We supply walking-training equipment to rehabilitation clinics.
We need a lower limb rehabilitation exoskeleton on a wheeled weight-support frame, so that one therapist can train a patient on an ordinary clinic floor.

1. We expect to sell 100 a year. It is a premium product: fit and safety come before price. The maker is a metal fabrication and machining shop, and no mould or casting tool will pay at this volume.
2. It must suit patients of 1.50 to 1.90 m and up to 100 kg, with hips 310 to 400 mm wide. Leg lengths and hip width are set by hand, without tools.
3. Hips and knees are powered: 47 N m rated, 92 N m peak, 190 degrees a second. The hip must move from 10 degrees back to 90 forward, and the knee from straight to 100. The toes must clear the floor in swing.
4. It must carry part or all of the patient's weight while the pelvis rises and falls in walking, and measure the relief. It must also move him between sitting, with the hip joint 600 mm above the floor, and hanging with his feet clear. Lift rating: 2 kN at 110 mm/s.
5. The therapist pushes from behind with up to 300 N, with a handhold from 700 to 1,250 mm high. The patient has a handrail on each side, good for 400 N downward. Leaning on both must not tip the frame.
6. Rolling straight, it must pass a 900 mm doorway. Limits: 1,450 mm long with the legs straight down, 1,850 mm high and 150 kg empty.
7. No cable may trail on the floor. It must run for 4 hours at an average of 150 W, from 48 V.
8. Two separate stops must each cut every drive. If power fails, the patient must be let down by hand. Fingers must be kept away from moving parts.

---

**What the patient asks of the frame**

A thigh is about 0.245 of body height and a shank 0.246. Patients of 1.50 to 1.90 m therefore need 368 to 466 mm at the thigh and 369 to 467 mm at the shank. The worst load is all 100 kg (981 N) hanging at the hip joints, well ahead of whatever holds them up. The worst joint load is a limp leg held straight out.

**Holding him at the pelvis, not from above**

A sling from an overhead beam needs a beam above the head of a 1.90 m patient, which breaks the 1,850 mm limit. So I hold the pelvis from behind, on a carriage that rides between columns, and leave the front open.

One central column would be simpler. But if the patient's whole weight comes on one leg's slide, up to 217 mm off centre, a single rail has to resist 213 N m of roll. Two columns 720 mm apart share that, as 355 N sideways on each of four guide blocks, and the therapist can see and reach between them.

The hips sit 675 mm ahead of the columns and 82 mm behind the front axles, so the weight stays inside the wheelbase. Battery and lift motor lie low between the column feet as counterweight. The front casters are fixed. The rear ones swivel and have brakes.

Each base rail is 80 x 50 x 2.5 steel tube. The patient puts about 450 N on each front wheel. Over 627 mm to the column pad that is 282 N m, or 27 MPa.

**A lift that gives with each step**

The pelvis moves about 40 mm at some 1.5 steps a second. Following that rigidly needs π x 1.5 x 40 = 188 mm/s, more than the lift's 110. So the lift sets the height and springs do the following. Four springs give 9 N/mm together. The empty carriage floats on their preload of 61 x 9 = 549 N, and 100 kg sink it by 109 mm of the 140 available. Springs of 7.4 N/mm would keep the relief steadier, but 100 kg would sink them by 132 mm and leave only 8 mm of float.

A 1.27 N m servo turns a 20 x 5 ball screw in each column through 18:36 belts. At 90% efficiency the thrust is 2π x 2.54 / 0.005 x 0.9 = 2.9 kN, against 1.53 kN for patient and carriage. At 3,000 rpm the speed is 125 mm/s. A load cell over the right column's springs reads half the load.

Each slider has two guide blocks 300 mm apart. The patient's 981 N acts 613 mm ahead of the screws that hold it up, which puts some 1.0 kN on each block, rated 26.5 kN. Shims fit the carriage between the sliders, so that it doesn't strain the rails.

**Hip and knee drives that stay thin**

All four joints share one drive. A motor in line with the reducer would add about 25 mm a side, and at the widest setting the drive covers already pass the handrails with 4.5 mm to spare. So the motor lies beside the reducer, joined by a toothed belt at 82 mm centres.

The motor's 0.75 N m x 100 x 0.68 gives 51 N m, close to the reducer's 52 N m rating. At 13 A instead of 7.2 A it gives 92 N m, and 3,500 rpm gives 210 degrees a second. A crossed roller bearing, 40 x 65, carries the leg. A stop ring on two dowels limits the swing to 120 degrees and is clocked differently for hip and knee.

**Legs that fit without tools**

A 22 mm rod slides in a 28 mm tube, and a lever squeezes the tube's slit end on to it. Thighs set from 367 to 470 mm and shanks from 350 to 479 mm. At the longest settings 46 and 79 mm of rod stay in the tubes. The full 92 N m gives about 104 MPa at the rod's slot, in 7075 aluminium that yields at some 500. Fatigue at the slot's ends and the tubes' holes is still to be worked out. For hip width, each leg slides on a profile rail and a sprung pin drops into one of five holes, giving 305 to 405 mm between the covers.

The ankle is passive. Its spring gives 4.4 N m with the foot level. Foot, shoe and plate, about 4 kg centred 88 mm ahead, need 3.5 N m.

Upright, a corset, cuffs and foot plates carry the patient. As the hips bend, two padded seat straps draw tight under him.

**How the pieces are made**

With no moulds, frames are sawn tube and laser-cut plate, welded. Column feet, base pads and rail seats are milled after welding, because welding moves them. The column spine is sawn from a hollow extrusion, which needs a die of its own.

Frame covers are bent 5052 sheet, with corners of 25 to 30 mm radius on the columns and the housings between them. The joint covers and back pack have shapes that sheet can't follow, so they are sintered in nylon and painted. Drive housings and ankle blocks are milled, and shafts are turned. Casters, rails, screws, reducers, motors, buckles and the battery are bought.

**Power, cables and stops**

The 48 V 15 Ah battery sits in the base. One trunk climbs the left column, crosses to the slider in an energy chain and runs under the carriage to the main board in the back pack. Each leg has two sleeved harnesses: one from pack to hip, and one from hip to knee, looped behind the thigh so that the joints can move.

The stop button on the carriage and the hand switch on the pack each break two circuits. These drop two relays in series, which cut every drive and let the lift brake fall in.

**Building and servicing it**

The order is: welded base, casters, trays, columns with rails and screws, carriage, legs with their covers and cuffs, carriage cover and handrails, back pack, corset and seat straps, and last the frame's lower and top covers. Most cables go in before the covers that hide them. The battery tray drops out below once the lower covers are off. The lift belts are endless, so changing one means raising its screw.

**Check against the brief**

1. Volume: met, with no moulds or castings. Price: not costed.
2. Leg lengths: met for average proportions, with a minimum of 367 mm for the shortest patient's thigh, estimated at 368. A thigh rod 3 mm longer would stop at 370 and miss it by 2 mm. Thighs vary, so the fit is to be tried on patients of 1.50 m, and the thigh rod shortened, with its slot cut further toward the knee, if it fails. Hip width: met, 305 to 405 mm in steps of 25. All are set without tools.
3. Torque: not shown, as 51 N m rated and 92 peak rest on an assumed efficiency of 68%. Both must be measured, and a stronger motor fitted if they fall short. Speed: met, 210 degrees a second. Range: the drives meet it, with the hip 15 back to 105 forward and the knee 0 to 120. With a patient in the seat straps: to be tested. Straps of 310 mm from bar to bar would draw tight at an estimated 80 degrees of hip bend and miss 90. Ten degrees take up at most 26 mm, so at 340 mm they give at least 11 degrees more (30 / 2.6), and draw tight at about 91. Tests must show that he reaches 90 and that they still bear him up on the way there. Toe clearance: to be tested. A heavy limp leg held straight out at the longest setting needs an estimated 92 N m, so the drive can't hold it there for long, and the controller must bend the knee first.
4. Lift force and speed: met. Carrying him while the pelvis moves 20 mm up and down: 90 to 1,080 N of relief by these sums (10 and 120 mm x 9), which takes in the 981 N of a full 100 kg with 11 mm to spare. That isn't sure until the moving parts, taken as 56 kg, are weighed and the preload set to suit. The price is that the relief varies by 360 N over those 40 mm, 22% more than on springs of 7.4 N/mm. The empty carriage brings the hip down to 509 mm. A hanging 1.90 m, 100 kg patient clears the floor by only about 49 mm with his feet level: to be tested. Relief is measured.
5. Handrail: met. 400 N at the grip's front end, 610 mm from the first bend, gives 156 MPa in S355 tube. Push handle: met, at most 73 MPa, with a straight grip from 600 to 1,382 mm. Tipping: to be tested with a dummy.
6. Doorway: met at 800 mm rolling straight, but with the rear casters turned outward their pedals span about 950. Length 1,285 mm and height 1,640 mm: met. Mass: budgeted at 117 kg, though a piece-by-piece estimate is nearer 131. Both are under 150; to be weighed.
7. Running time: met with a new battery, 720 Wh / 150 W = 4.8 hours. Once it holds under 600 Wh it must be replaced. No floor cable: met.
8. Stops: met. Letting down by hand: not shown. A lever through the rear cover opens the brake, but how fast he then sinks on the servo drive's dynamic brake must be worked out and tested. Finger guarding: missed. A finger can enter the 10 mm slot where each joint's crank leaves its cover, or at the knee the window of some 35 x 50 mm that the crank's socket enters at full bend, or push through the brushes in the column slots. Guards must close them all to a finger, and are still to be worked out: at each joint a folding shutter that moves with the crank and covers slot and window through the whole swing, and in each column a band that runs with the slider and closes the slot above and below it.

Some other weak spots stay open. The joints have no brakes, so in a power failure only the lift holds the patient. If a limp dummy slips in the corset and straps, the joints need brakes. The screws have no safety nuts and back each other up. Each must hold a 100 kg dummy with the other's belt off, and the lift must stop itself if one lets go. With the longest legs a heel can reach the lower cover, so the controller must limit every stride to what clears it with those legs. A 100 kg patient on the ball of the foot, 130 mm ahead of the ankle's axis, leans on a stop only about 20 mm from that axis, which loads the ankle pin with some 6 to 7 kN. The rocker's horn must be worked out for fatigue, and thickened if it falls short. That joint needs a load test before release.

How the lift is to sense a lost screw is still to be worked out. The model that follows has neither that nor the finger guards. Both must be made, and tested along with the stride limit, before release.

design.py (build123d, millimetres) builds the pieces and their assembly, and ends with product, the parts list, where each made piece names the folder of its shop programs. Its other words: bodies: what moves as one, the first standing still; joins: how the copies of a body hold; joints: a tree, each at 0 in the pose drawn; stops: copies that meet at the end of a range; couples: gears, screws, belts and cables; rolls: how it runs on the floor; springs: their two ends; order: each copy with the way it comes from, and how far; show: about six seconds of the product at work; along: threaded on before the wire is fixed; slings: cloth or cord fast to two bodies; carries: the load of its use; yearly: how many are made in a year; spec: the ratings, loads, sizes and flows of such a product; drives: what moves each axis; tools: tool points with their payload; harnesses: wires and cables with their ends, holds and runs, cut to length. Part 1 of 5:

FILE: design.py
"""Gait training exoskeleton on a wheeled weight-support frame. x is forward, y left, z up; x = 0 is the middle of the columns."""
import collections
import functools
import itertools
import math

from build123d import *


RIGHT, LEFT = -1, 1
SIDES = {"right": RIGHT, "left": LEFT}
CLEAR = {3: 3.4, 4: 4.5, 5: 5.5, 6: 6.6, 8: 9, 10: 11}  # clearance holes
SEAT_FIT, SHAFT_FIT, END_PLAY = 0.01, 0.005, 0.2  # ball bearings: play in the seat (H6), interference on the shaft (k5), and the shaft's end play
NIP = (0.08, 0.2)  # the crossed roller bearing's inner and outer ring are clamped before the faces beside them meet
BUSH_FIT, SEAL_FIT = 0.04, 0.2  # oversize of plain bushes and of rubber-cased seals, as sold
DOWEL_D, DOWEL_L, DOWEL_IN, DOWEL_HOLE = 4, 12, 8, 9  # it stands so far in a reamed hole so deep
DOWEL_FIT, DOWEL_TIGHT, DOWEL_SLIP = 0.01, 3.98, 4.02  # its oversize (m6), and the reamers for a press and a slip fit
RIVET_NUTS = {4: (6, 8, 10.5, 4.5), 6: (9, 11, 14.5, 6.5)}  # hole, countersunk head, length, thread
CLINCH_NUTS = {4: (5.4, 7.9), 5: (6.4, 8.7)}  # hole, body
EDGE_BREAK = 0.3  # on sheet that is too large to tumble
PITCH = {3: 0.5, 4: 0.7, 5: 0.8, 6: 1, 8: 1.25, 10: 1.5, 12: 1.75}

HIP_ANGLE = {RIGHT: 19, LEFT: -1}
KNEE_ANGLE = {RIGHT: 26, LEFT: 28}
ANKLE_ANGLE = 10
HIP_RANGE, KNEE_RANGE, ANKLE_RANGE = (-15, 105), (0, 120), (-30, 20)
LIFT_RANGE, FLOAT_RANGE = (-400, 280), (-140, 10)  # the empty carriage floats at 0, and 100 kg sink it by 109

# Base
TRACK = 360  # from the middle to each rail and column
RAIL_W, RAIL_H, RAIL_WALL, TUBE_WALL, TUBE_R = 80, 50, 2.5, 3, 5
RAIL_X, RAIL_Z = (-290, 814), 156
RAIL_TOP, RAIL_INSIDE = RAIL_Z + RAIL_H, TRACK - RAIL_W / 2
CAP_T, PLATE_T, FACING = 3, 12, 3  # FACING: what is milled off the columns' pads and feet after welding
WHEEL_R, CASTER_X, TRAIL = 62.5, (-240, 757), 37
CASTER_TOP, CASTER_PLATE = RAIL_Z - PLATE_T, (92, 64)
FORK_PLATE, FORK_T, FORK_BOLTS = (86, 62), 2.5, [(x, y) for x in (-37, 37) for y in (-25, 25)]  # the fixed caster's top plate
CROSS, CROSS_X, CROSS_Z = 40, 100, 181  # cross members
CROSS_TOP = CROSS_Z + CROSS / 2

# Columns; y counts outward from the column's middle
COLUMN_X, COLUMN_Y, COLUMN_Z, COLUMN_R, RIM_T = 134, 35, (208, 1637), 30, 4
INSIDE_X, SKIN, PANEL_T, SEAM = COLUMN_X - RIM_T, 1.5, 1.2, 0.5
PANEL_Y, PANEL_FLANGE, PANEL_SCREW_Y, PANEL_SCREW_Z = 34, 22, 21, (310, 930, 1550)
PLATE_Y, FOOT_Z, HEAD_Z = 32, RAIL_TOP + 1.5 * PLATE_T, 1582
SPINE_X, SPINE_W, SPINE_WALL, SPINE_FACE, GUIDE_Y = (-109, -49), 50, 4, 12, 7
SEAT_DEPTH, SEAT_W, SEAT_Y, SPINE_RIB = 2, 26, 1.5, 16  # the rail lies against one shoulder of a milled seat
SPINE_Z = (FOOT_Z + PLATE_T / 2, HEAD_Z - PLATE_T / 2)
FOOT_BOLTS = [(x, y) for x in (-121, -35) for y in (-20, 20)] + [(104, 0)]
JOINER_T, JOINER_SCREWS = 4, [(9, y) for y in (-22, 22)]
TIE_W, TIE_H, TIE_END, TIE_BOLTS = 60, 40, 385, [(-14, 0), (14, 0)]
TIE_Z = HEAD_Z + PLATE_T / 2
BOSS_Z, BOSS_RELIEF = (600, 1380), 13
HANDLE_D, HANDLE_X, HANDLE_Z, HANDLE_R = 30, -197, (550, 1432), 50
TOP_X, TOP_Z, TOP_Y, COVER_R = 126, (1540, TIE_Z + TIE_H + SKIN), 324, 25
TOP_SCREWS = [(12, y) for y in (-270, 0, 270)]
LOWER_X, LOWER_Z, LOWER_Y, LOWER_SCREW_Y = CROSS_X + CROSS / 2 + SKIN, (86, 291), 318, (-250, 0, 250)

# Lift
GUIDE_Z, GUIDE_PITCH, GUIDE_H, BLOCK_H, BLOCK_HOLES, BLOCK_THREAD = (265, 1400), 60, 22, 40, 35, 8
GUIDE_SCREW_Z = range(GUIDE_Z[0] + 20, GUIDE_Z[1], GUIDE_PITCH)
BLOCK_Z, SLIDER_Z, SLIDER_T, SLIDER_W, TONGUE_Z = (760, 1060), (700, 1130), 18, 48, (775, 890)
TONGUE_BOLT_Z, SHIM_T = range(787, 872, 28), 1.5
BLOCK_BOLTS = [(GUIDE_Y + j * BLOCK_HOLES / 2, z + k * BLOCK_HOLES / 2) for z in BLOCK_Z for j in (-1, 1) for k in (-1, 1)]
LUG_T, LUG_BOLTS = 15, [(0, GUIDE_Y - 8), (0, GUIDE_Y + 8)]
SCREW_X, SPRING_X, PIN_D, BUSH_D, NUT_BLOCK_T, SPRING_PLATE_T = 62, 34, 12, 16, 20, 8
SPRING_L, SPRING_FREE, SPRING_D, SPRING_WIRE, SPRING_COILS = 310, 371, 30, 3.4, 32  # the four give 9 N/mm
FLOAT_PINS, FLOAT_SLEEVE = [(k * SPRING_X, 0) for k in (-1, 1)], (13, 22)
CELL_D, CELL_BORE, CELL_H, CELL_SCREWS, CELL_HUB_SCREWS = 50, 22, 16, [(0, -21), (0, 21)], [(-10, -11), (10, 11)]
SPRING_TOP = SLIDER_Z[1] - CELL_H - SPRING_PLATE_T
NUT_Z = SPRING_TOP - SPRING_L - NUT_BLOCK_T
PIN_Z = NUT_Z - FLOAT_RANGE[1]
NUT_PCD, SUPPORT_PCD, LEAD = 47, 50, 5
BLOCK_L, BUFFER_D, BUFFER_H, SLOT_W, SLOT_Z = 84, 25, 30, 30, (312, 1225)
BUFFER_POST_D, BUFFER_X, BUFFER_Y = 20, 21, 17.5  # the upper buffer hangs over the spring lug, between its screws' heads
BUFFER_Z = SLIDER_Z[1] + LUG_T + LIFT_RANGE[1] + BUFFER_H
LIMIT_X, LIMIT_Z, LIMIT_SCREW_X, LIMIT_SIDE = (-89, -30), (297, 1363), (-78, -58), 8  # the switches sense the guide blocks' steel bodies just short of the buffers
LIMIT_CLIPS = [(-88, z) for z in range(400, 1301, 150)]
RELEASE_Z, RELEASE_SLOT = 126, (8, 24)
MOTOR_X, MOTOR_Z, MOTOR_PCD, MOTOR_SCREW_Z, BRIDGE_T = -32.5, 228, 70, 6.3, 3
WASHER_T, THICK_WASHER_T, SAFETY_WASHER_T, STRAP_WASHER_T = 1.6, 3, 0.7, 1
LIFT_TEETH, LIFT_BELT_Z = (18, 36), {RIGHT: 246.5, LEFT: 265}
TRAY_T, TRAY_Z, TRAY_Y, BATTERY_TRAY_Y = 2, 95, (-46, 290), (-298, -52)
BRIDGE_BOLTS, TRAY_BOLTS, BATTERY_TRAY_BOLTS = ([(k * CROSS_X, y) for k in (-1, 1) for y in row] for row in ((-30, 30), (220,), (-265, -85)))
BATTERY_Y, BATTERY_FEET = -175, [(x, y) for x in (-45, 45) for y in (-113, 113)]
BATTERY, SERVO, CHARGE_AT = (136, 210, 115), (94, 76, 34), (200, 240)
SERVO_Y, SERVO_FEET = 105, [(-54, 0), (54, 0)]
POWER_Y, POWER_BOARD, POWER_HOLES, STANDOFF, FUSE_PEG = 230, (120, 100), [(x, y) for x in (-54, 54) for y in (-44, 44)], 8, (-50, -10.5)
TRUNK_D, CABLE_D, CLIP_WALL, CLIP_X, CLIP_LEGS = 10, 5, 1.5, 11.5, 2.4
CLIP_H = TRUNK_D / 2 + CLIP_WALL
CHAIN_X, CHAIN_Y, CHAIN_CLIP_Z = (116, 124), (-30, -5), range(335, 1020, 114)
CABLE_Y = GUIDE_Y - SLIDER_W / 2 - CLIP_H
SLIDER_CLIP_X, SLIDER_CLIP_Z, TONGUE_CLIP_Y = 5, (958, 1122), -53.5
CHAIN_L, CHAIN_PITCH, CHAIN_SIDE, CLIP_W = 640, 13.25, 13, 10

# Carriage
CARRIAGE_Y, CARRIAGE_TOP, CARRIAGE_T, CARRIAGE_X = 300, 988, 2, (-64, 370)
CRANK_X, DECK_Z, SKIRT_Z = (60, 145), 924, (768, 929)
ARM_Y = (289, 297)
BEAM_X, BEAM_Z, REAR_BEAM_Z, REAR_BEAM_WALL = (250, 350), (936, 986), 832, 2
DOCK_SCREWS, DECK_SCREW, REAR_SCREW_Y = [(300, 40), (300, 200)], (300, -200), (-200, 200)
TABLET, TABLET_AT, DOCK_FLOOR = (152, 244, 9), (265, 120), 8
STOP_AT = (0, 0)
TRUNK_Y, STOP_CABLE_Y, CELL_CABLE_Y, ARM_CLIP = 95, 68, -68, (130, 897)
RAIL_ROOT, RAIL_BOSS, RAIL_BOLT_Y = (272, 172), (34, 60, 35), 16
HANDRAIL_Y, HANDRAIL_Z, HANDRAIL_RISE_X, GRIP_X, GRIP_D = 310, (906, 1155), 466, (822, 932), 37
BRACKET_T, BRACKET_Y, BRACKET_Z = 12, 62.5, 851
POST_X, POST_Y, SADDLE_Z, EAR_T = 502, 28, (934, 955), 16
UPSTAND_X, UPSTAND_Z, SADDLE_Y = 476, 998, 52  # the saddle rises behind the pelvis beam
STAY_Z, STAY_D, STAY_END, STAY_THREAD, EYE_X, EYE_W, EYE_REACH = 927, 20, 428, 24, 457, 14, 48

# Webbing and padding
WEBBING, STRAP_W, PADDING, FOAM_T, BACK_PAD_T = 2, 38, 10, 5, 22  # a pad is woven nylon as thick as the webbing, with jersey-faced foam laminated on and tape sewn round both
PLY, PULLED_FLAT, SEWN = WEBBING + 0.4, 0.15, 60  # an end is pulled tight round its bar, and lies back one ply above its strap; a fixed end is box-stitched over this length
BAR_D, BUCKLE_BAR, LOCK_BAR, BUCKLE_REACH = 5, 21, 7, 38  # a buckle's bars: from its middle, on to the bar that nips the end, and where the strap may bend
BINDING_W, BINDING_T, PAD_CORNER = 8, 0.5, 12
STRAP_LUG_T = 2

# Pelvis and back pack
BAR_X, BAR_Z, BAR_END = (490, 515), (955, 1000), 268
BAR_MIDDLE = sum(BAR_Z) / 2
WIDTH_RANGE, WIDTH_STEP, INDEX_X = (-37.5, 12.5), 12.5, 498  # each side
SLIDE_SEAT, SLIDE_Y, SLIDE_RAIL, SLIDE_BLOCK = 506, (113, 253), (15, 42), (27, 62, 72.8)  # wide profile rail 27: height, width, length
SLIDE_SCREWS = [(y, z) for y in range(SLIDE_Y[0] + 10, SLIDE_Y[1], 60) for z in (-12, 12)]
SLIDE_THREADS, SLIDE_THREAD = [(y, z) for y in (-16, 16) for z in (-23, 23)], 6
HOOD, HOOD_WALL, HOOD_TOP, HOOD_BOLTS = (60, 70, 77), 8, 40, [(0, z) for z in (-18, 2, 22)]  # the angle on each slide, from the beam's middle
HOOD_FRONT = SLIDE_SEAT + SLIDE_BLOCK[0] + HOOD_WALL
END_SCREWS = [(x, z) for x in (495.5, 509.5) for z in (-14, 14)]
BACK_T, BACK_BOLTS = 6, [(y, z) for y in (-43, 43) for z in (968, 989)]
PACK_X, PACK_Y, PACK_Z, CHIN_Z, CHIN_ANGLE = 450, 125, (962, 1266), 1045, 18
PACK_SKIN, PACK_WALL, PACK_RIM_X, PACK_MOUTH_Z, PACK_RIB_Z = 1.8, 3, 488, 980, (1062, 1110, 1170, 1230)
PACK_SCREWS = [(y, z) for y in (-112, 112) for z in (1015, 1250)]
PACK_PORT_Z, KEY_AT, PACK_HANDLE_X, PACK_HANDLE_Z = 1034, (-30, 1010), 503, (1058, 1234)
MAIN_BOARD, MAIN_Z, MAIN_HOLES = (170, 100), 1150, [(x, y) for x in (-79, 0, 79) for y in (-44, 44)]
PEG_D, MAIN_PEGS = 3, [(-68.8, -43.3), (-52, -43.3), (-37, -45.3), (34, -45.3)]  # Mini-Fit and Micro-Fit sockets
HOLSTER_AT, HOLSTER_Z, SOCKET_AT = (424, -40), (1063, 1138), (496, -70)
HOLSTER_SCREWS = [(HOLSTER_AT[1], z) for z in (1076, 1125)]
CORSET_Y, CORSET_FRONT, CORSET_R, BELT_Z, BELT_START, BELT_TAIL = 150, 808, 90, 1063, 700, 168
BATTEN_T, BATTEN_W, BATTEN_Y, BATTEN_Z, BATTEN_SCREW_Z = 4, 42, (-26, 26), (1018, 1242), (1034, 1130, 1226)
CORSET_SCREWS = [(y, z) for y in BATTEN_Y for z in BATTEN_SCREW_Z]
PATCH_X, PATCH_H = (690, 765), 124
BACK_PAD_Y, BACK_PAD_Z = 62, 935
SEAT_STRAP_Y, SEAT_BOLT_Z, ADJUSTER_T, ADJUSTER_BAR = 100, 987, 4, 28  # each seat strap hangs between two bolted adjusters
SEAT_STRAP_L, SEAT_TAIL, SEAT_FOLD_R = 340, 50, 6  # from bar to bar: its slack hangs in a fold until the hip bends
SEAT_PAD, SEAT_LEAN, SEAT_PAD_RUN, SEAT_FLAP = (70, 22), 16, [58, (-28, 110), 28], 14  # width and thickness; its lean and way up from the thigh; the flap below them

# Legs
HIP_X, HIP_Z, THIGH, SHANK, SOLE = 675, 909, 395, 410, 98
LIMB_KG = {"Thigh": 10, "Shank": 3, "Foot": 3}  # a 100 kg patient's leg; the foot plate bears the shoe and part of the shank too
DRIVE_Y, LINK_Z = 212, 16  # the drives' inner faces, and the links' axes outside them
LINK_Y = DRIVE_Y + LINK_Z
LINK_D, ROD_D, ROD_SEAT, SLOT_FLOOR, SLIT, TUBE_SLIT = 28, 22, 26, 8, 1.5, 2
THIGH_ROD, SHANK_ROD, SIGHT_HOLES = 199, 236, range(120, 201, 16)  # at the longest settings 46 and 79 of them are in the tubes
NECK, SOCKET_R, TUBE_START = 18, (48, 80), 53
COLLAR_H, COLLAR_R, COLLAR_BACK, LEVER_AT, COLLAR_SCREW_Z = 46, 18.5, 22.5, (27, 20), 38
THIGH_RANGE, SHANK_RANGE = (-28, 75), (-60, 69)
THIGH_COLLAR, SHANK_COLLAR = 196, 263  # lower ends of tube and collar, from the joint above
THIGH_BRACKET, SHANK_BRACKET, CLAMP_H, JAW, ARM_SEAT, ARM_T = 130, 98, 28, 10, 2, 12
BRACKET_H, BRACKET_END, BRACKET_FACE, BRACKET_STEP, THIGH_ARM_T, THIGH_ARM_R = 38, 60, 16, 22, 8, 38
CABLE_TIE, CABLE_TIE_AT, CABLE_TIE_TAIL = (4.8, 1.2), 12, (74, 52)  # its section; degrees round the thigh arm's bend; the length and lean of its free end
BRACKET_SCREWS, BRACKET_PINCH, BRACKET_SEAT = [(x, z) for x in (30, 48) for z in (-6, 6)], [(-24, z) for z in (-12, 0, 12)], 10
ARM_SCREWS, PINCH_SCREWS = [(x, z) for x in (28, 42) for z in (-7, 7)], [(-26, z) for z in (-7, 7)]
THIGH_CUFF, SHANK_CUFF = (82, 62, 48), (65, 58, 42)  # inside: half depth, half width, corner
THIGH_CUFF_IN, SHANK_CUFF_IN, SHANK_CUFF_AHEAD, SHELL_T, SHELL_WRAP = 114, 92, 30, 4, 60
SHELL_SCREWS, LOOP_W = [(y, z) for y in (-8, 8) for z in (-7, 7)], 12
THIGH_LOOPS, SHANK_LOOPS = (100, 120), (-158, 150)  # degrees round the limb, outward from the shell's middle
THIGH_STRAP, SHANK_STRAP = -75, -52  # below the brackets
THIGH_TAIL, SHANK_TAIL, THIGH_LAP = 160, 180, (13, 30)  # the free ends, and how far the thigh pad's inner and outer end reach past its middle
ANKLE_TOP, ANKLE_FLANK, ANKLE_TAPER = 85, 29, 9  # the block's flanks lie so far from the pivot, and lean in
ANKLE_SPRING, ANKLE_Z, ROCKER_Z = (-18, 54), (-18, -14, 2, 18), (-13, 1)  # the spring lies along the rear flank
HUB_R, HORN_ANGLE, HORN_L, HORN_R = 10.5, 45, 20, 4.5  # the rocker's horn swings between two walls in the block
ANKLE_SPRING_D, ANKLE_WIRE, ANKLE_COILS, ANKLE_FREE = 14, 2.5, 12, 62  # 4.4 N m with the foot level
CHEEK_SCREWS, ROCKER_BOLTS, ROCKER_SINK = [(15, 33), (6, 48)], [(0, -50), (0, -66)], 13.6
CHEEK_DOWELS, ANKLE_PIN_D = [(6, 33), (15, 48)], 10  # the cheek carries the pin's inner end
SOLE_T, FOOT_T, FOOT_W, FOOT_X, TOE_X, TOE_ANGLE = 10, 6, 124, (-62, 238), 168, 14
FOOT_EARS, FOOT_RIM_Z = ((-18, 49, -40), (86, 114, -46)), -63  # ears for the rocker and the straps: from, to, top
FOOT_IN = -ROCKER_Z[0] + FOOT_W / 2
STRAP_PIVOT_Z, FOOT_STRAP_W, FOOT_STRAP_R, STRAP_END, RATCHET_SCREWS = -60, 25, 42, 15, [(0, -14), (0, 14)]
FOOT_STRAPS = {"Instep strap": (35, 32, 88), "Toe strap": (100, 34, 66)}  # pivot, lean, height
INSTEP_PAD_W, TOE_PAD_W = 54, 44
HEEL_R, HEEL_BAND_Z, HEEL_RISE, HEEL_SCREW = 42, -37, 8, (21, -47)  # the band rises toward the back of the heel
HEEL_TAB_W, HEEL_CUP_Z, HEEL_CUP_T, HEEL_CUP_WRAP = 24, (-72, -28), 3, 42

# Joint drive: z runs outward along the joint's axis, x toward the motor
BARREL_R, CENTRES, HOUSING_H, FLOOR_Z, TAIL_X = 41, 82, 38, 12, (117, 147)
HIP_CLOCK, KNEE_CLOCK = 135, 90  # where the motor lies, seen from the right
WAIST = [(40, -23), (40, 23)]
TAIL_BOLTS = [(123, -25), (123, 25), (139, -16.5), (139, 16.5)]
RING_PCD, RING_T, SECTOR_Z, SWING = 73, 4.5, -16, 60
RING_DOWEL_ANGLE = 105  # from the middle of the stop sector; the dowels clock the ring and take the stops' load
CRANK_Z = (-14, -5, 34)
CUP_Z, CUP_BOSS_Z, CUP_PCD, SPLINE_Z, SPLINE_W, SPLINE_PCD = 12.7, 17, 24, 34, 7.5, 62  # strain wave cup set, size 20
GENERATOR_Z, GENERATOR_SCREW_Z, RATIO, ROTOR_MAGNET_Z = (29, 41.2), 31.5, 100, 13.7
STATOR_Z, MOTOR_CAP_PCD, MOTOR_CAP_Z, REDUCER_CAP_Z = 24, 76, 43, 45.5
LOW_BEARING_Z, TOP_BEARING_Z, PULLEY_Z, PULLEY_H, JOINT_TEETH = 13, 42, 49, 12.7, 30
IDLER_AT, IDLER_D, IDLER_Z, TENSIONER_T, TENSIONER_TRAVEL = (62, 17.8), 16, (50.3, 60.4), 5, 2  # takes up the 255 belt's 1 mm of slack; its slots cover 0.4 to 2
DRIVER_Z, DRIVER_BOARD, DRIVER_HOLES, LEAD_HOLE_X = 9, (68, 66), [(x, y) for x in (-22, 22) for y in (-21, 21)], -29
ENCODER_R, ENCODER_ANGLE, BOARD_T = 35, 15, 1.6
LID_Z, PARTING_Z, COVER_Z, COVER_WALL, LID_SCREW_Z = -22, -10, 66, 2.5, (9, -14)

# Joint covers, seen from the right: circles (x, y, radius) that the outline runs round; a hollow one is negative
HIP_SHAPE = [(0, 0, 45), (-75, 42, 88), (-113, 118, 12), (-113, 31, 12), (-88, -30, -47)]
KNEE_SHAPE = [(0, 0, 45), (38, 35, 43), (25, 95, 53), (-10, 117, 37)]
HIP_PORTS, KNEE_PORTS = [(-119, 124, 135), (-66, 12, 242)], [(-46.3, 108, 184)]  # cable ports: x, y, the way out
HIP_BOSS, KNEE_BOSS = (-30, 106), (66, 80)

WAYS = {"x": (1, 0, 0), "y": (0, 1, 0), "z": (0, 0, 1)}
CENTRE = [(0, 0)]
CUT, COMMON = Mode.SUBTRACT, Mode.INTERSECT


# ---------------------------------------------------------------- Sketches and features

def turn(point, angle):
    c, s = math.cos(math.radians(angle)), math.sin(math.radians(angle))
    return (point[0] * c - point[1] * s, point[0] * s + point[1] * c, *point[2:])


def bolt_circle(d, count, first=0, at=(0, 0)):
    return [(at[0] + x, at[1] + y) for x, y in (turn((d / 2, 0), first + k * 360 / count) for k in range(count))]


def path(corners, close=False):
    """Lines through the corners (x, y), with an arc at each (x, y, radius)."""
    points, spans = [Vector(*c[:2]) for c in corners], []
    for k, (corner, p) in enumerate(zip(corners, points)):
        if len(corner) == 2:
            spans.append((p, None, p))
            continue
        a, b = (points[k - 1] - p).normalized(), (points[(k + 1) % len(points)] - p).normalized()
        half = math.radians(a.get_angle(b)) / 2
        reach = corner[2] / math.tan(half)
        spans.append((p + a * reach, p + (a + b).normalized() * corner[2] * (1 / math.sin(half) - 1), p + b * reach))
    edges = []
    for (start, middle, end), after in zip(spans, spans[1:] + spans[:close]):
        if middle is not None:
            edges.append(Edge.make_three_point_arc(start, middle, end))
        if (after[0] - end).length > 1e-6:
            edges.append(Edge.make_line(end, after[0]))
    return edges


def outline(*corners):
    return Face(Wire(path(corners, close=True)))


def oblong(x0, x1, y0, y1, *radius):
    return outline((x0, y0, *radius), (x1, y0, *radius), (x1, y1, *radius), (x0, y1, *radius))


def strip(thickness, *corners):
    """The section of bent sheet: one face runs through the corners, and the sheet lies to its left."""
    points, other = [Vector(*c[:2]) for c in corners], []
    ways = [(b - a).normalized() for a, b in zip(points, points[1:])]
    for corner, p, a, b in zip(corners, points, ways[:1] + ways, ways + ways[-1:]):
        q = p + Vector(-a.Y - b.Y, a.X + b.X) * (thickness / (1 + a.dot(b)))
        other.append((q.X, q.Y, *(r - math.copysign(thickness, a.cross(b).Z) for r in corner[2:])))
    return outline(*corners, *other[::-1])


def round_about(circles, less=0.0):
    """The outline that runs anticlockwise round the circles, along their common tangents."""
    circles = [(Vector(x, y), r - less) for x, y, r in circles]
    pairs = list(zip(circles, circles[1:] + circles[:1]))
    normals = [math.atan2((q - p).Y, (q - p).X) - math.acos((r - s) / (q - p).length) for (p, r), (q, s) in pairs]
    edges = []
    for k, ((p, r), (q, s)) in enumerate(pairs):
        span = (normals[k] - normals[k - 1]) % math.copysign(math.tau, r)
        spokes = [Vector(math.cos(a), math.sin(a)) for a in (normals[k - 1], normals[k - 1] + span / 2, normals[k])]
        edges += [Edge.make_three_point_arc(*(p + n * r for n in spokes)), Edge.make_line(p + spokes[2] * r, q + spokes[2] * s)]
    return Face(Wire(edges))


def level(axis, at):
    """The sketch plane across an axis; it reads (y, z), (x, z) or (x, y)."""
    return {"x": Plane.YZ.offset(at), "y": Plane.XZ.offset(-at), "z": Plane.XY.offset(at)}[axis]


def prism(sketch, start, end, axis="z", mode=Mode.ADD):
    extrude(level(axis, min(start, end)) * sketch, amount=abs(end - start), dir=WAYS[axis], mode=mode)


def rounds(d, points, start, end, axis="z", mode=Mode.ADD):
    prism(Sketch([Face(Wire.make_circle(d / 2, Plane((*p, 0)))) for p in points]), start, end, axis, mode)


def holes(d, points, start, end, axis="z"):
    rounds(d, points, start, end, axis, CUT)


def sinks(d, points, at, way, axis="z", depth=1):
    """90 degree countersinks or lead-ins in the face that lies at `at` and looks along way x axis."""
    cones = [Solid.make_cone(d / 2, d / 2 - depth, depth, Plane(level(axis, at).from_local_coords(p), z_dir=Vector(WAYS[axis]) * -way)) for p in points]
    add(cones, mode=CUT)


def rivet_nut_seats(d, points, at, way, axis="z"):
    """In the tube's wall that lies at `at` and looks along way x axis."""
    hole, head = RIVET_NUTS[d][:2]
    holes(hole, points, at, at - way * TUBE_WALL, axis)
    sinks(head, points, at, way, axis)


def turned(*corners, mode=Mode.ADD):
    """A section (radius, z) revolved about z."""
    revolve(Plane.XZ * outline(*corners), Axis.Z, mode=mode)


def sleeve(bore, d, start, end):
    turned((bore / 2, start), (d / 2, start), (d / 2, end), (bore / 2, end))


def box_tube(u0, u1, v0, v1, start, end, axis, wall=TUBE_WALL, r=TUBE_R):
    prism(oblong(u0, u1, v0, v1, r), start, end, axis)
    prism(oblong(u0 + wall, u1 - wall, v0 + wall, v1 - wall, r - wall), start, end, axis, CUT)


def bent(points, radius, d, wall=0.0):
    """Rod or tube, bent through the points."""
    with BuildPart() as tube:
        with BuildLine() as line:
            FilletPolyline(*points, radius=radius)
        with BuildSketch(Plane(points[0], z_dir=Vector(points[1]) - Vector(points[0]))):
            Circle(d / 2)
            if wall:
                Circle(d / 2 - wall, mode=CUT)
        sweep(path=line.wire())
    return tube.part


def wrapped(corners, side_view, thickness):
    """Fabric that is cut flat and wrapped along the left of a path in plan; side_view (x, z) trims it."""
    window, panels = Solid.extrude(level("y", -TRACK) * side_view, (0, 2 * TRACK, 0)), []
    for edge in path(corners):
        wall = Face.extrude(Pos(0, 0, -HIP_Z) * edge, (0, 0, 3 * HIP_Z))
        for face in (wall & window or Sketch()).faces():
            panels.append(Solid.thicken(face, math.copysign(thickness, face.normal_at().dot(Vector(0, 0, 1).cross(edge % 0.5)))))
    return panels


def round_corners(pad, thickness, radius=PAD_CORNER):
    """The four square corners of a cut pad."""
    def square(edge):
        a, b = (face.normal_at(edge @ 0.5) for face in pad.faces() if edge in face.edges())
        return a.dot(b) < 0.5
    fillet([e for e in pad.edges() if abs(e.length - thickness) < 0.001 and square(e)], radius)


def course(*circles):
    """The way of a band from a point, round circles (x, y, radius), to a point; it passes anticlockwise round a positive radius. Gives its start and its moves."""
    circles, ways, moves = [(Vector(x, y), sum(r)) for x, y, *r in circles], [], []
    for (p, r), (q, s) in zip(circles, circles[1:]):
        ways.append(math.degrees(math.atan2((q - p).Y, (q - p).X) - math.asin((s - r) / (q - p).length)))
        if r:
            moves.append(((ways[-1] - ways[-2]) % math.copysign(360, r), abs(r)))
        moves.append(math.sqrt((q - p).length ** 2 - (s - r) ** 2))
    return Pos(circles[0][0]) * Rot(0, 0, ways[0]), moves


def band(place, moves, width=STRAP_W, thickness=WEBBING):
    """Webbing that leaves the place along x, with its width along z. moves: lengths, and between them bends (angle, radius of its middle) or diagonal folds (angle, radius, slant)."""
    slants = [0, *(sum(move[2:]) if isinstance(move, tuple) else 0 for move in moves), 0]
    w, t, lengths = width / 2, thickness / 2, []
    for move, before, slant, after in zip(moves, slants, slants[1:], slants[2:]):
        if not isinstance(move, tuple):
            a, b = (w * math.tan(math.radians(v)) for v in (before, after))
            lengths.append(place * Solid.extrude(level("y", -t) * outline((-a, -w), (move - b, -w), (move + b, w), (a, w)), (0, thickness, 0)))
            place *= Pos(move, 0)
            continue
        (angle, r), way, half = move[:2], math.copysign(1, move[0]), w / math.cos(math.radians(slant))
        fold, rise = place * Pos(0, way * r) * Rot(0, slant, -90 * way), r * math.radians(abs(angle)) * math.tan(math.radians(slant))
        section = level("y", 0) * oblong(r - t, r + t, -half, half)
        if slant:
            helix = Edge.make_helix(abs(rise * 360 / angle), abs(rise), r, lefthand=angle * rise < 0).rotate(Axis.X, 180 * (rise < 0))
            lengths.append(fold * Solid.sweep(section, helix, is_frenet=True))
        else:
            lengths.append(fold * Solid.revolve(section, abs(angle), Axis((0, 0, 0), (0, 0, way))))
        place = fold * Pos(0, 0, rise) * Rot(0, 0, angle) * fold.inverse() * place
    return lengths


def turned_back(moves, back, *tail):
    """The moves of a strap that goes on round a buckle's bar on its right, under the lock bar, and so far back: along itself, or straight on into the moves of a tail."""
    r = (BAR_D + WEBBING) / 2 - PULLED_FLAT
    more = course((-1, 0), (0, -r, -r), (-LOCK_BAR, -r - PLY, r), (-LOCK_BAR - 1, -PLY))[1][1:-1]
    if tail:
        return [*moves, *more, back, *tail]
    for move in [moves[-1] - LOCK_BAR, *moves[-2::-1]]:
        if isinstance(move, tuple):
            radius = move[1] + math.copysign(PLY, move[0])
            length = radius * math.radians(abs(move[0]))
            more.append((-move[0] * min(1, back / length), radius))
        else:
            length = move
            more.append(min(length, back))
        back -= length
        if back <= 0:
            break
    return moves + more


def sheet_rim(sheet, face):
    """The cut edges round the side of a sheet that the face belongs to, each with the two faces that meet there."""
    side, rim = [face], []
    for panel in side:
        for edge in panel.outer_wire().edges():
            other = next(f for f in sheet.faces() if f != panel and edge in f.edges())
            if other.normal_at(edge @ 0.5).dot(panel.normal_at(edge @ 0.5)) < 0.9:
                rim.append((edge, panel, other))
            elif other not in side:
                side.append(other)
    return rim


def linished(sheet):
    """Sheet metal as it goes to be coated, with its cut edges broken on both sides."""
    with BuildPart() as piece:
        add(sheet)
        sides = piece.faces().sort_by(SortBy.AREA)[-2:]
        windows = [edge for face in sides for wire in face.inner_wires() if len(wire.edges()) > 1 for edge in wire.edges()]
        chamfer(windows + [edge for face in sides for edge, _, _ in sheet_rim(piece.part, face)], EDGE_BREAK)
    return piece.part


def binding(pad, face, thickness):
    """Tape that is folded over a pad's edge, all round the side that the face belongs to."""
    rim, frames = sheet_rim(pad, face), []
    for edge in Wire.combine([edge for edge, _, _ in rim], 0.01)[0].order_edges():
        _, panel, wall = min(rim, key=lambda row: (row[0] @ 0.5 - edge @ 0.5).length)
        count = round(edge.length / 7 + (edge % 0).get_angle(edge % 1) / 25)
        frames += [(p, wall.normal_at(p), -panel.normal_at(p)) for p in (edge @ ((k + 0.5) / count) for k in range(count))]
    half = [(0, 0), (-BINDING_W, 0), (-BINDING_W, -BINDING_T), (BINDING_T, -BINDING_T), (2, thickness / 3)]
    run = [0, *itertools.accumulate((b[0] - a[0]).length for a, b in zip(frames, frames[1:] + frames[:1]))]
    seams = [Edge.make_spline([p + out * u + down * v for p, out, down in frames], periodic=True, parameters=run) for u, v in half + [(u, thickness - v) for u, v in half[::-1]]]
    with BuildPart() as tape:
        add(Solid(Shell([Face.make_surface_from_curves(a, b) for a, b in zip(seams, seams[1:] + seams[:1])])))
    return tape.part


def other_hand(shape):
    return mirror(shape, Plane.XZ)


# ---------------------------------------------------------------- Base

def make_base_rail():
    with BuildPart() as rail:
        box_tube(-RAIL_W / 2, RAIL_W / 2, 0, RAIL_H, *RAIL_X, "x", RAIL_WALL)
        holes(14, [(x, 0) for x in CASTER_X], 0, RAIL_WALL)  # room for the casters' stems, and vents
    return rail.part


def make_rail_cap():
    with BuildPart() as cap:
        prism(oblong(-RAIL_W / 2, RAIL_W / 2, 0, RAIL_H, TUBE_R), 0, CAP_T, "x")
    return cap.part


def make_caster_plate():
    length, width = CASTER_PLATE
    with BuildPart() as plate:
        prism(oblong(-length / 2, length / 2, -width / 2, width / 2, 6), 0, PLATE_T)
        holes(12, CENTRE, 0, PLATE_T)  # at the rear, for the swivel caster's M12 stem
        holes(6, [(0, PLATE_T / 2)], 0, width / 2, "y")  # set screw that locks it
        holes(6, FORK_BOLTS, 0, PLATE_T)  # at the front, for the fixed caster
    return plate.part


def make_cross_member():  # drilled alike from both ends, so that one piece serves front and rear
    with BuildPart() as member:
        box_tube(-CROSS / 2, CROSS / 2, -CROSS / 2, CROSS / 2, -RAIL_INSIDE, RAIL_INSIDE, "y", RAIL_WALL)
        for way, bolts in ((1, BRIDGE_BOLTS + TRAY_BOLTS), (-1, BATTERY_TRAY_BOLTS)):
            rivet_nut_seats(6, sorted({(0, k * y) for _, y in bolts for k in (-1, 1)}), way * CROSS / 2, way)
        rivet_nut_seats(4, [(y, 0) for y in LOWER_SCREW_Y], CROSS / 2, 1, "x")
    return member.part


def column_plate():
    prism(oblong(-INSIDE_X, INSIDE_X, -PLATE_Y, PLATE_Y, 4), -PLATE_T / 2, PLATE_T / 2)


def rim_threads():
    for k in (-1, 1):
        holes(4, CENTRE, k * INSIDE_X, k * (INSIDE_X - 10), "x")


def make_column_pad():
    with BuildPart() as pad:
        column_plate()
        holes(8, FOOT_BOLTS, -PLATE_T, PLATE_T)
        half = [(-22, -22, 8), (42, -22, 6), (42, -11, 4), (92, -11, 8)]  # its narrow end keeps the lower bearing in
        prism(outline(*half, *[(x, -y, r) for x, y, r in half[::-1]]), -PLATE_T, PLATE_T, mode=CUT)
        prism(oblong(-104, -56, -16, 16, 8), -PLATE_T, PLATE_T, mode=CUT)
    return pad.part


def tray_channel(flange_z, ends):
    wall = CROSS_X - CROSS / 2 - 1
    half = [(wall, TRAY_Z - TRAY_T, 4), (wall, flange_z, 2), (CROSS_X + 13, flange_z)]
    prism(strip(TRAY_T, *[(-x, *rest) for x, *rest in half[::-1]], *half), *ends, "y")


def release_slot(start, end):
    width, height = RELEASE_SLOT
    prism(oblong(-width / 2, width / 2, RELEASE_Z - height / 2, RELEASE_Z + height / 2, 3), start, end, "x", CUT)


def make_tray():
    with BuildPart() as tray:
        tray_channel(CROSS_TOP, TRAY_Y)
        holes(7.5, BRIDGE_BOLTS + TRAY_BOLTS, CROSS_TOP, CROSS_TOP + TRAY_T)
        holes(CLINCH_NUTS[4][0], [(x, SERVO_Y + y) for x, y in SERVO_FEET], TRAY_Z - TRAY_T, TRAY_Z)
        holes(4.2, [(x, POWER_Y + y) for x, y in POWER_HOLES], TRAY_Z - TRAY_T, TRAY_Z)
        release_slot(-CROSS_X, 0)
    return tray.part


def make_battery_tray():  # hangs under the cross members: with the lower covers off it drops to the floor and slides out
    with BuildPart() as tray:
        tray_channel(CROSS_TOP - CROSS - TRAY_T, BATTERY_TRAY_Y)
        holes(7.5, BATTERY_TRAY_BOLTS, TRAY_Z, CROSS_Z)
        holes(CLINCH_NUTS[4][0], [(x, BATTERY_Y + y) for x, y in BATTERY_FEET], TRAY_Z - TRAY_T, TRAY_Z)
    return tray.part


def make_motor_bridge():
    seat = CROSS_TOP + TRAY_T
    with BuildPart() as bridge:
        half = [(74, MOTOR_Z, BRIDGE_T), (74, seat, 2 * BRIDGE_T), (CROSS_X + 14, seat)]
        prism(strip(BRIDGE_T, *[(-x, *rest) for x, *rest in half[::-1]], *half), -45, 45, "y")
        holes(50.3, [(MOTOR_X, 0)], MOTOR_Z, MOTOR_Z + BRIDGE_T)  # servo flange 60: pilot 50, four holes on 70
        holes(CLINCH_NUTS[5][0], bolt_circle(MOTOR_PCD, 4, 45, (MOTOR_X, 0)), MOTOR_Z, MOTOR_Z + BRIDGE_T)
        with BuildSketch(level("z", seat)):  # the belts lie in a V: 6 back adds 1.5 to both centres, and the side play evens them
            with Locations(*BRIDGE_BOLTS):
                SlotOverall(18, 8)
        extrude(amount=BRIDGE_T, mode=CUT)
    return bridge.part


def half_cover(x, heights, y):
    low, high = heights
    prism(strip(SKIN, (SEAM, low), (x, low, COVER_R), (x, high, COVER_R), (SEAM, high)), -y, y, "y")


def make_front_lower_cover():
    with BuildPart() as cover:
        half_cover(LOWER_X, LOWER_Z, LOWER_Y)
        holes(5, [(y, CROSS_Z) for y in LOWER_SCREW_Y], LOWER_X - SKIN, LOWER_X, "x")
    return cover.part


def make_rear_lower_cover():
    with BuildPart() as cover:
        add(make_front_lower_cover())
        holes(16.3, [(-CHARGE_AT[0], CHARGE_AT[1])], LOWER_X - SKIN, LOWER_X, "x")  # charging socket
        release_slot(0, LOWER_X)
    return cover.part


def make_lower_end_plate():
    low, high, x, r = LOWER_Z[0] + SKIN, RAIL_Z + 3, LOWER_X - SKIN, COVER_R - SKIN
    with BuildPart() as plate:
        prism(outline((SEAM, low), (x, low, r), (x, high), (SEAM, high)), -SKIN / 2, SKIN / 2, "y")
    return plate.part


# ---------------------------------------------------------------- Columns

def spine_section():
    """The extrusion's outline and its hollow; a rib behind the rail takes the threads."""
    (rear, seat), side, rib = SPINE_X, SPINE_W / 2, SPINE_RIB / 2
    halves = ([(rear, side), (seat + SEAT_DEPTH, side)],
              [(rear + SPINE_WALL, side - SPINE_WALL), (seat - SPINE_WALL, side - SPINE_WALL), (seat - SPINE_WALL, rib), (seat - SPINE_FACE, rib)])
    return [[(x, -y) for x, y in half] + half[::-1] for half in halves]


LIMIT_SCREWS = [(x, z) for z in LIMIT_Z for x in LIMIT_SCREW_X]


def make_spine():
    (outside, hollow), seat = spine_section(), SPINE_X[1]
    with BuildPart() as spine:
        prism(outline(*outside), *SPINE_Z)
        prism(outline(*hollow), *SPINE_Z, mode=CUT)
        with BuildSketch(level("x", seat)):
            with Locations((SEAT_Y, sum(GUIDE_Z) / 2)):
                SlotCenterToCenter(GUIDE_Z[1] - GUIDE_Z[0], SEAT_W, rotation=90)
        extrude(amount=SEAT_DEPTH, mode=CUT)
        holes(6, [(0, z) for z in GUIDE_SCREW_Z], seat - SPINE_FACE, seat, "x")
        for d, points in ((3, LIMIT_SCREWS), (4, LIMIT_CLIPS)):
            holes(d, points, -SPINE_W / 2, SPINE_WALL - SPINE_W / 2, "y")
    return spine.part


def make_column_foot():
    with BuildPart() as plate:
        column_plate()
        holes(CLEAR[8], FOOT_BOLTS, -PLATE_T, PLATE_T)
        holes(28 + SEAT_FIT, [(SCREW_X, 0)], -PLATE_T, PLATE_T)  # 6001, which floats along the screw
        holes(6, CENTRE, -PLATE_T, PLATE_T)
        for k in (-1, 1):
            sinks(29, [(SCREW_X, 0)], k * PLATE_T / 2, k)
        rim_threads()
    return plate.part


def make_column_head():
    with BuildPart() as plate:
        column_plate()
        holes(40.4, [(SCREW_X, 0)], -PLATE_T, PLATE_T)  # FK15: pilot 40, four M5 on 50
        prism(oblong(SCREW_X - 11, SCREW_X + 11, -PLATE_Y, 0), -PLATE_T, PLATE_T, mode=CUT)  # the screw comes in from the side
        holes(5, bolt_circle(SUPPORT_PCD, 4, 45, (SCREW_X, 0)), -PLATE_T, PLATE_T)
        holes(8, TIE_BOLTS, -PLATE_T, PLATE_T)
        rim_threads()
    return plate.part


def make_chain_guide():  # it also props the column head
    with BuildPart() as guide:
        prism(oblong(*CHAIN_X, *CHAIN_Y), *SPINE_Z)
        holes(4, [(CABLE_Y + CLIP_X, z) for z in CHAIN_CLIP_Z], *CHAIN_X, "x")
    return guide.part


def make_spine_boss():
    with BuildPart() as boss:
        sleeve(4, 14, 0, INSIDE_X + SPINE_X[0])
        holes(5, CENTRE, 0, BOSS_RELIEF)
    return boss.part


def make_buffer_post():  # hangs from the column head
    r, length = BUFFER_POST_D / 2, SPINE_Z[1] - BUFFER_Z
    with BuildPart() as post:
        turned((0, 0), (r - 0.5, 0), (r, 0.5), (r, length), (0, length))
        holes(6, CENTRE, 0, 15)
    return post.part


TIE_NUTS = [(k * x, y) for x, y in TOP_SCREWS for k in (-1, 1)]


def make_cross_tie():
    bolts = [(x, k * TRACK) for x, _ in TIE_BOLTS for k in (-1, 1)]
    with BuildPart() as tie:
        box_tube(-TIE_W / 2, TIE_W / 2, 0, TIE_H, -TIE_END, TIE_END, "y")
        holes(10, bolts, 0, TUBE_WALL)
        holes(16, bolts, TIE_H - TUBE_WALL, TIE_H)  # way in for screw and key
        rivet_nut_seats(4, TIE_NUTS, TIE_H, 1)
    return tie.part


def make_top_cover():
    with BuildPart() as cover:
        half_cover(TOP_X, TOP_Z, TOP_Y)
        holes(5, TOP_SCREWS, TOP_Z[1] - SKIN, TOP_Z[1])
    return cover.part


PANEL_SCREWS, PLATE_SCREWS = [(k * PANEL_SCREW_Y, z) for z in PANEL_SCREW_Z for k in (-1, 1)], [(0, FOOT_Z), (0, HEAD_Z)]


def make_front_rim():
    low, top = COLUMN_Z
    with BuildPart() as rim:
        prism(strip(RIM_T, (COLUMN_X, low), (COLUMN_X, top, COLUMN_R), (SEAM, top)), -COLUMN_Y, COLUMN_Y, "y")
        holes(5, PANEL_SCREWS + PLATE_SCREWS, INSIDE_X, COLUMN_X, "x")
        holes(5, JOINER_SCREWS, top - RIM_T, top)
    return rim.part

def make_rear_rim():
    with BuildPart() as rim:
        add(make_front_rim())
        holes(5, [(0, z) for z in BOSS_Z], INSIDE_X, COLUMN_X, "x")
        holes(10, [(0, z) for z in HANDLE_Z], INSIDE_X, COLUMN_X, "x")
    return rim.part


def make_rim_joiner():
    with BuildPart() as joiner:
        prism(oblong(-16, 16, -29, 29, 3), -JOINER_T, 0)
        holes(4, [(k * x, y) for x, y in JOINER_SCREWS for k in (-1, 1)], -JOINER_T, 0)
    return joiner.part


def make_outer_panel():
    edge, top, relief = INSIDE_X - 0.3, COLUMN_Z[1] - RIM_T - 0.3, INSIDE_X - 4
    flange = (PANEL_SCREW_Z[0] - 15, PANEL_SCREW_Z[-1] + 15)
    with BuildPart() as panel:
        prism(outline((-edge, COLUMN_Z[0]), (edge, COLUMN_Z[0]), (edge, top, COLUMN_R - RIM_T), (-edge, top, COLUMN_R - RIM_T)), PANEL_Y - PANEL_T, PANEL_Y, "y")
        for k in (-1, 1):
            prism(oblong(k * relief, k * INSIDE_X, flange[0] - 2, flange[1] + 2), 0, PANEL_Y, "y", CUT)
        prism(strip(PANEL_T, (INSIDE_X, PANEL_Y - PANEL_FLANGE), (INSIDE_X, PANEL_Y, 2.7), (-INSIDE_X, PANEL_Y, 2.7), (-INSIDE_X, PANEL_Y - PANEL_FLANGE)), *flange)
        holes(CLINCH_NUTS[4][0], [(PANEL_SCREW_Y, z) for z in PANEL_SCREW_Z], -INSIDE_X, INSIDE_X, "x")
    return panel.part


def make_inner_panel():
    with BuildPart() as panel:
        add(make_outer_panel())
        prism(oblong(-SLOT_W / 2, SLOT_W / 2, *SLOT_Z, 4), 0, PANEL_Y, "y", CUT)  # for the slider's tongue
        prism(oblong(-118, 118, 0, LOWER_Z[1] - 6, 20), 0, PANEL_Y, "y", CUT)  # for belt and cable
        prism(oblong(-TIE_W / 2 - 2, TIE_W / 2 + 2, TIE_Z - 2, COLUMN_Z[1], 2), 0, PANEL_Y, "y", CUT)
    return panel.part


HANDLE_PATH = [(-COLUMN_X, 0, HANDLE_Z[0]), (HANDLE_X, 0, HANDLE_Z[0]), (HANDLE_X, 0, HANDLE_Z[1]), (-COLUMN_X, 0, HANDLE_Z[1])]
HANDLE_WALL = 1.5


def make_push_handle():
    return bent(HANDLE_PATH, HANDLE_R, HANDLE_D, HANDLE_WALL)


def make_handle_plug():
    r = HANDLE_D / 2 - HANDLE_WALL - 0.1
    with BuildPart() as plug:
        turned((4, 0), (r - 3, 0), (r, 3), (r, 12), (4, 12))
    return plug.part


# ---------------------------------------------------------------- Lift

def make_slider():
    inner, outer, tip = GUIDE_Y - SLIDER_W / 2, GUIDE_Y + SLIDER_W / 2, ARM_Y[1] + SHIM_T - TRACK
    low, top = SLIDER_Z
    with BuildPart() as slider:
        prism(outline((inner, low, 2), (outer, low, 2), (outer, top, 2), (inner, top, 2), (inner, TONGUE_Z[1], 9), (tip, TONGUE_Z[1], 2), (tip, TONGUE_Z[0], 2), (inner, TONGUE_Z[0], 9)), -SLIDER_T / 2, SLIDER_T / 2, "x")
        holes(CLEAR[6], BLOCK_BOLTS, -SLIDER_T, SLIDER_T, "x")
        holes(10, [(0, z) for z in TONGUE_BOLT_Z], tip, tip + 26, "y")
        holes(8, LUG_BOLTS, top - 21, top)
        holes(4, [(-SLIDER_CLIP_X, z) for z in SLIDER_CLIP_Z], inner, inner + 11, "y")
        holes(4, [(-SLIDER_CLIP_X, TONGUE_CLIP_Y)], TONGUE_Z[1] - 11, TONGUE_Z[1])
    return slider.part


def make_carriage_shim():  # picked from 0.5 to 2.5 thick to fill the gap, so that the carriage doesn't strain the two rails
    with BuildPart() as shim:
        prism(oblong(-SLIDER_T / 2, SLIDER_T / 2, *TONGUE_Z, 2), -SHIM_T / 2, SHIM_T / 2, "y")
        holes(CLEAR[10], [(0, z) for z in TONGUE_BOLT_Z], -SHIM_T, SHIM_T, "y")
    return shim.part


FLOAT_END = [(22, -26, 6), (SPRING_X + 13, -9, 6), (SPRING_X + 13, 9, 6), (22, 26, 6)]  # clears the energy chain


def make_spring_lug():
    with BuildPart() as lug:
        heel = -SLIDER_T / 2 - SCREW_X
        prism(outline(*FLOAT_END, (heel, 26, 4), (heel, -16, 4), (-34, -16, 6), (-22, -26, 6)), -LUG_T / 2, LUG_T / 2)
        holes(CLEAR[8], [(x - SCREW_X, y) for x, y in LUG_BOLTS], -LUG_T, LUG_T)
        holes(CELL_BORE, CENTRE, -LUG_T, LUG_T)
        holes(CLEAR[6], FLOAT_PINS, -LUG_T, LUG_T)
        holes(CLEAR[4], CELL_SCREWS, -LUG_T, LUG_T)
    return lug.part


def make_spring_plate():  # clears the pins, so that all its springs' force goes through the load cell
    with BuildPart() as plate:
        prism(outline(*FLOAT_END, *(turn(c, 180) for c in FLOAT_END)), 0, SPRING_PLATE_T)
        holes(CELL_BORE, CENTRE, 0, SPRING_PLATE_T)
        holes(PIN_D + 1, FLOAT_PINS, 0, SPRING_PLATE_T)
        holes(CLEAR[3], CELL_HUB_SCREWS, 0, SPRING_PLATE_T)
    return plate.part


def make_float_spacer():  # in the left column, where the right has the load cell
    with BuildPart() as spacer:
        sleeve(CELL_BORE, CELL_D, -CELL_H, 0)
        holes(4, CELL_SCREWS, -CELL_H, 0)
        holes(3, CELL_HUB_SCREWS, -CELL_H, 10 - CELL_H)
    return spacer.part


def make_nut_block():
    with BuildPart() as block:
        prism(outline(*FLOAT_END, *(turn(c, 180) for c in FLOAT_END)), 0, NUT_BLOCK_T)
        holes(36.5, CENTRE, 0, NUT_BLOCK_T)
        holes(6, bolt_circle(NUT_PCD, 4, 45), 0, NUT_BLOCK_T)
        holes(BUSH_D, FLOAT_PINS, 0, NUT_BLOCK_T)
        sinks(BUSH_D + 0.6, FLOAT_PINS, NUT_BLOCK_T, 1)
    return block.part


def make_float_pin():
    r, length = PIN_D / 2 - 0.03, SLIDER_Z[1] - PIN_Z
    with BuildPart() as pin:
        turned((0, 0), (r - 0.5, 0), (r, 0.5), (r, length - 0.5), (r - 0.5, length), (0, length))
        holes(6, CENTRE, 0, 15)
        holes(6, CENTRE, length - 15, length)
    return pin.part


def make_float_sleeve():  # guides the spring and ends the float
    (bore, r), top = (d / 2 for d in FLOAT_SLEEVE), SPRING_L + FLOAT_RANGE[0]
    with BuildPart() as tube:
        turned((bore, 0), (r, 0), (r, top - 8), (r - 2, top), (bore, top))
    return tube.part


def make_float_spring():
    with BuildPart() as spring:
        sleeve(SPRING_D - 2 * SPRING_WIRE, SPRING_D, 0, SPRING_L)
    return spring.part


# ---------------------------------------------------------------- Carriage

def make_carriage_arm():
    rear, low = CARRIAGE_X[0] + CARRIAGE_T + 0.5, TONGUE_Z[0] - 3
    with BuildPart() as arm:
        prism(outline((rear, low, 4), (18, low, 4), (168, 912, 10), (BEAM_X[0], 912, 4), (BEAM_X[0], 931, 4), (BEAM_X[1] + 8, 931, 4), (BEAM_X[1] + 8, BEAM_Z[1] - 0.3, 2),
                      (CRANK_X[1] + 3, BEAM_Z[1] - 0.3, 6), (22, TONGUE_Z[1], 6), (rear, TONGUE_Z[1], 4)), 0, ARM_Y[1] - ARM_Y[0], "y")
        holes(CLEAR[10], [(0, z) for z in TONGUE_BOLT_Z], 0, PLATE_T, "y")
        holes(4, [ARM_CLIP], 0, PLATE_T, "y")
        prism(round_about([(48, 858, 14), (152, 946, 12)]), 0, PLATE_T, "y", CUT)
        prism(oblong(BEAM_X[0] + 14, BEAM_X[1] - 12, BEAM_Z[0] + 12, BEAM_Z[1] - 12, 10), 0, PLATE_T, "y", CUT)
    return arm.part


CLIP_SCREW_Y = [y + math.copysign(CLIP_X, y) for y in (TRUNK_Y, STOP_CABLE_Y, CELL_CABLE_Y)]
BEAM_CLIP_SCREWS = [(sum(BEAM_X) / 2, y) for y in CLIP_SCREW_Y]


def make_carriage_beam():
    with BuildPart() as beam:
        box_tube(*BEAM_X, *BEAM_Z, -ARM_Y[0], ARM_Y[0], "y")
        rivet_nut_seats(4, [*DOCK_SCREWS, DECK_SCREW], BEAM_Z[1], 1)
        rivet_nut_seats(4, BEAM_CLIP_SCREWS, BEAM_Z[0], -1)
    return beam.part


def make_carriage_rear_beam():
    with BuildPart() as beam:
        box_tube(0, CROSS, -CROSS / 2, CROSS / 2, -ARM_Y[0], ARM_Y[0], "y", REAR_BEAM_WALL)
        rivet_nut_seats(4, [(y, 0) for y in REAR_SCREW_Y], 0, -1, "x")
    return beam.part


RAIL_BOLTS = [(0, -RAIL_BOLT_Y), (0, RAIL_BOLT_Y)]


def make_handrail_pad():  # spans the beam, and so leads the rail's moment into both its webs
    rear, front = (x - RAIL_ROOT[0] for x in BEAM_X)
    with BuildPart() as pad:
        prism(outline((rear, -36, 4), (RAIL_BOSS[0] / 2, -36, 20), (front, -22, 4), (front, 22, 4), (RAIL_BOSS[0] / 2, 36, 20), (rear, 36, 4)), 0, PLATE_T)
        holes(10, RAIL_BOLTS, 0, PLATE_T)
    return pad.part


def make_handrail_boss():
    length, width, height = RAIL_BOSS
    with BuildPart() as boss:
        prism(oblong(-length / 2, length / 2, -width / 2, width / 2, 1.5), 0, height)
        holes(CLEAR[10], RAIL_BOLTS, 0, height)
    return boss.part


def handrail_path(side):
    (x, y), (low, high) = RAIL_ROOT, HANDRAIL_Z
    out = side * HANDRAIL_Y
    return [(x, side * (y + RAIL_BOSS[1] / 2), low), (x, out, low), (HANDRAIL_RISE_X, out, low), (HANDRAIL_RISE_X + high - low, out, high), (GRIP_X[1] - 14, out, high)]


def make_right_handrail():
    return bent(handrail_path(RIGHT), HANDLE_R, HANDLE_D, TUBE_WALL)


def make_left_handrail():
    return other_hand(make_right_handrail())


def make_grip():
    length = GRIP_X[1] - GRIP_X[0]
    with BuildPart() as grip:
        turned((HANDLE_D / 2 + 0.1, 0), (GRIP_D / 2 - 1.5, 0), (GRIP_D / 2, 25, 200), (GRIP_D / 2, length, 14), (0, length), (0, length - 14), (HANDLE_D / 2 + 0.1, length - 14))
    return grip.part


def deck_line(less):
    """The cover's top from nose to tail, `less` under its outer face."""
    (rear, nose), (low, high) = CARRIAGE_X, CRANK_X
    lean = less * math.tan(math.atan2(CARRIAGE_TOP - DECK_Z, high - low) / 2)
    return [(nose - less, SKIRT_Z[1]), (nose - less, CARRIAGE_TOP - less, 5 - less), (high + lean, CARRIAGE_TOP - less, 5 - less),
            (low + lean, DECK_Z - less, 3 + less), (rear + less, DECK_Z - less, 5 - less), (rear + less, SKIRT_Z[0])]


def make_carriage_cover():
    with BuildPart() as cover:
        prism(strip(CARRIAGE_T, *deck_line(0)), -CARRIAGE_Y, CARRIAGE_Y, "y")
        holes(5, [*DOCK_SCREWS, DECK_SCREW], BEAM_Z[1], CARRIAGE_TOP)
        holes(22.3, [STOP_AT], DECK_Z - CARRIAGE_T, DECK_Z)  # IEC 60947-5-1 hole for the stop button
        prism(oblong(-12, 12, STAY_Z - 24, STAY_Z + 12, 8), CARRIAGE_X[1] - CARRIAGE_T, CARRIAGE_X[1], "x", CUT)  # for the stay
        holes(5.5, [(y, REAR_BEAM_Z) for y in REAR_SCREW_Y], CARRIAGE_X[0], CARRIAGE_X[0] + CARRIAGE_T, "x")
    return cover.part


def make_carriage_cheek():
    notch, top = SLOT_W / 2 - 1, DECK_Z - 10
    with BuildPart() as cheek:
        prism(outline(*deck_line(CARRIAGE_T), (-notch, SKIRT_Z[0]), (-notch, top, 4), (notch, top, 4), (notch, SKIRT_Z[0]), (40, SKIRT_Z[0], 4), (120, 888, 10), (178, SKIRT_Z[1], 4)), -CARRIAGE_T / 2, CARRIAGE_T / 2, "y")
    return cheek.part


def make_tablet_dock():
    x, y = TABLET[0] / 2 + 0.3, TABLET[1] / 2 + 0.3
    screws = [(u - TABLET_AT[0], v - TABLET_AT[1]) for u, v in DOCK_SCREWS]
    with BuildPart() as dock:
        prism(oblong(-x - 3, x + 3, -y - 3, y + 3, 11), 0, DOCK_FLOOR + 5)
        prism(oblong(-x, x, -y, y, 8), DOCK_FLOOR, DOCK_FLOOR + 5, mode=CUT)
        prism(oblong(10 - x, screws[0][0] - 12, 10 - y, y - 10, 8), 0, DOCK_FLOOR, mode=CUT)
        for k in (-1, 1):  # the ends are open between the corners, so that a finger gets under the tablet
            prism(oblong(18 - x, x - 18, DOCK_FLOOR - 3, 3 * DOCK_FLOOR, 4), k * (y - 7), k * (y + 3), "y", CUT)
        holes(5, screws, 0, 2)
        holes(9, screws, 2, DOCK_FLOOR)
    return dock.part


POSTS = [(POST_X, -POST_Y), (POST_X, POST_Y)]


def make_pelvis_bracket():
    x = BEAM_X[1]
    with BuildPart() as bracket:
        prism(strip(BRACKET_T, (x, BEAM_Z[1] - 8), (x, BRACKET_Z, 32), (POST_X + 27, BRACKET_Z)), -BRACKET_Y, BRACKET_Y, "y")
        holes(CLEAR[10], POSTS, BRACKET_Z, BRACKET_Z + BRACKET_T)
        holes(CLEAR[10], [(0, STAY_Z)], x, x + BRACKET_T, "x")
    return bracket.part


def make_pelvis_post():
    height = SADDLE_Z[0] - BRACKET_Z - BRACKET_T
    with BuildPart() as post:
        turned((6, 0), (26, 0), (26, 3), (23, 6), (23, height - 0.5), (22.5, height), (6, height))
    return post.part
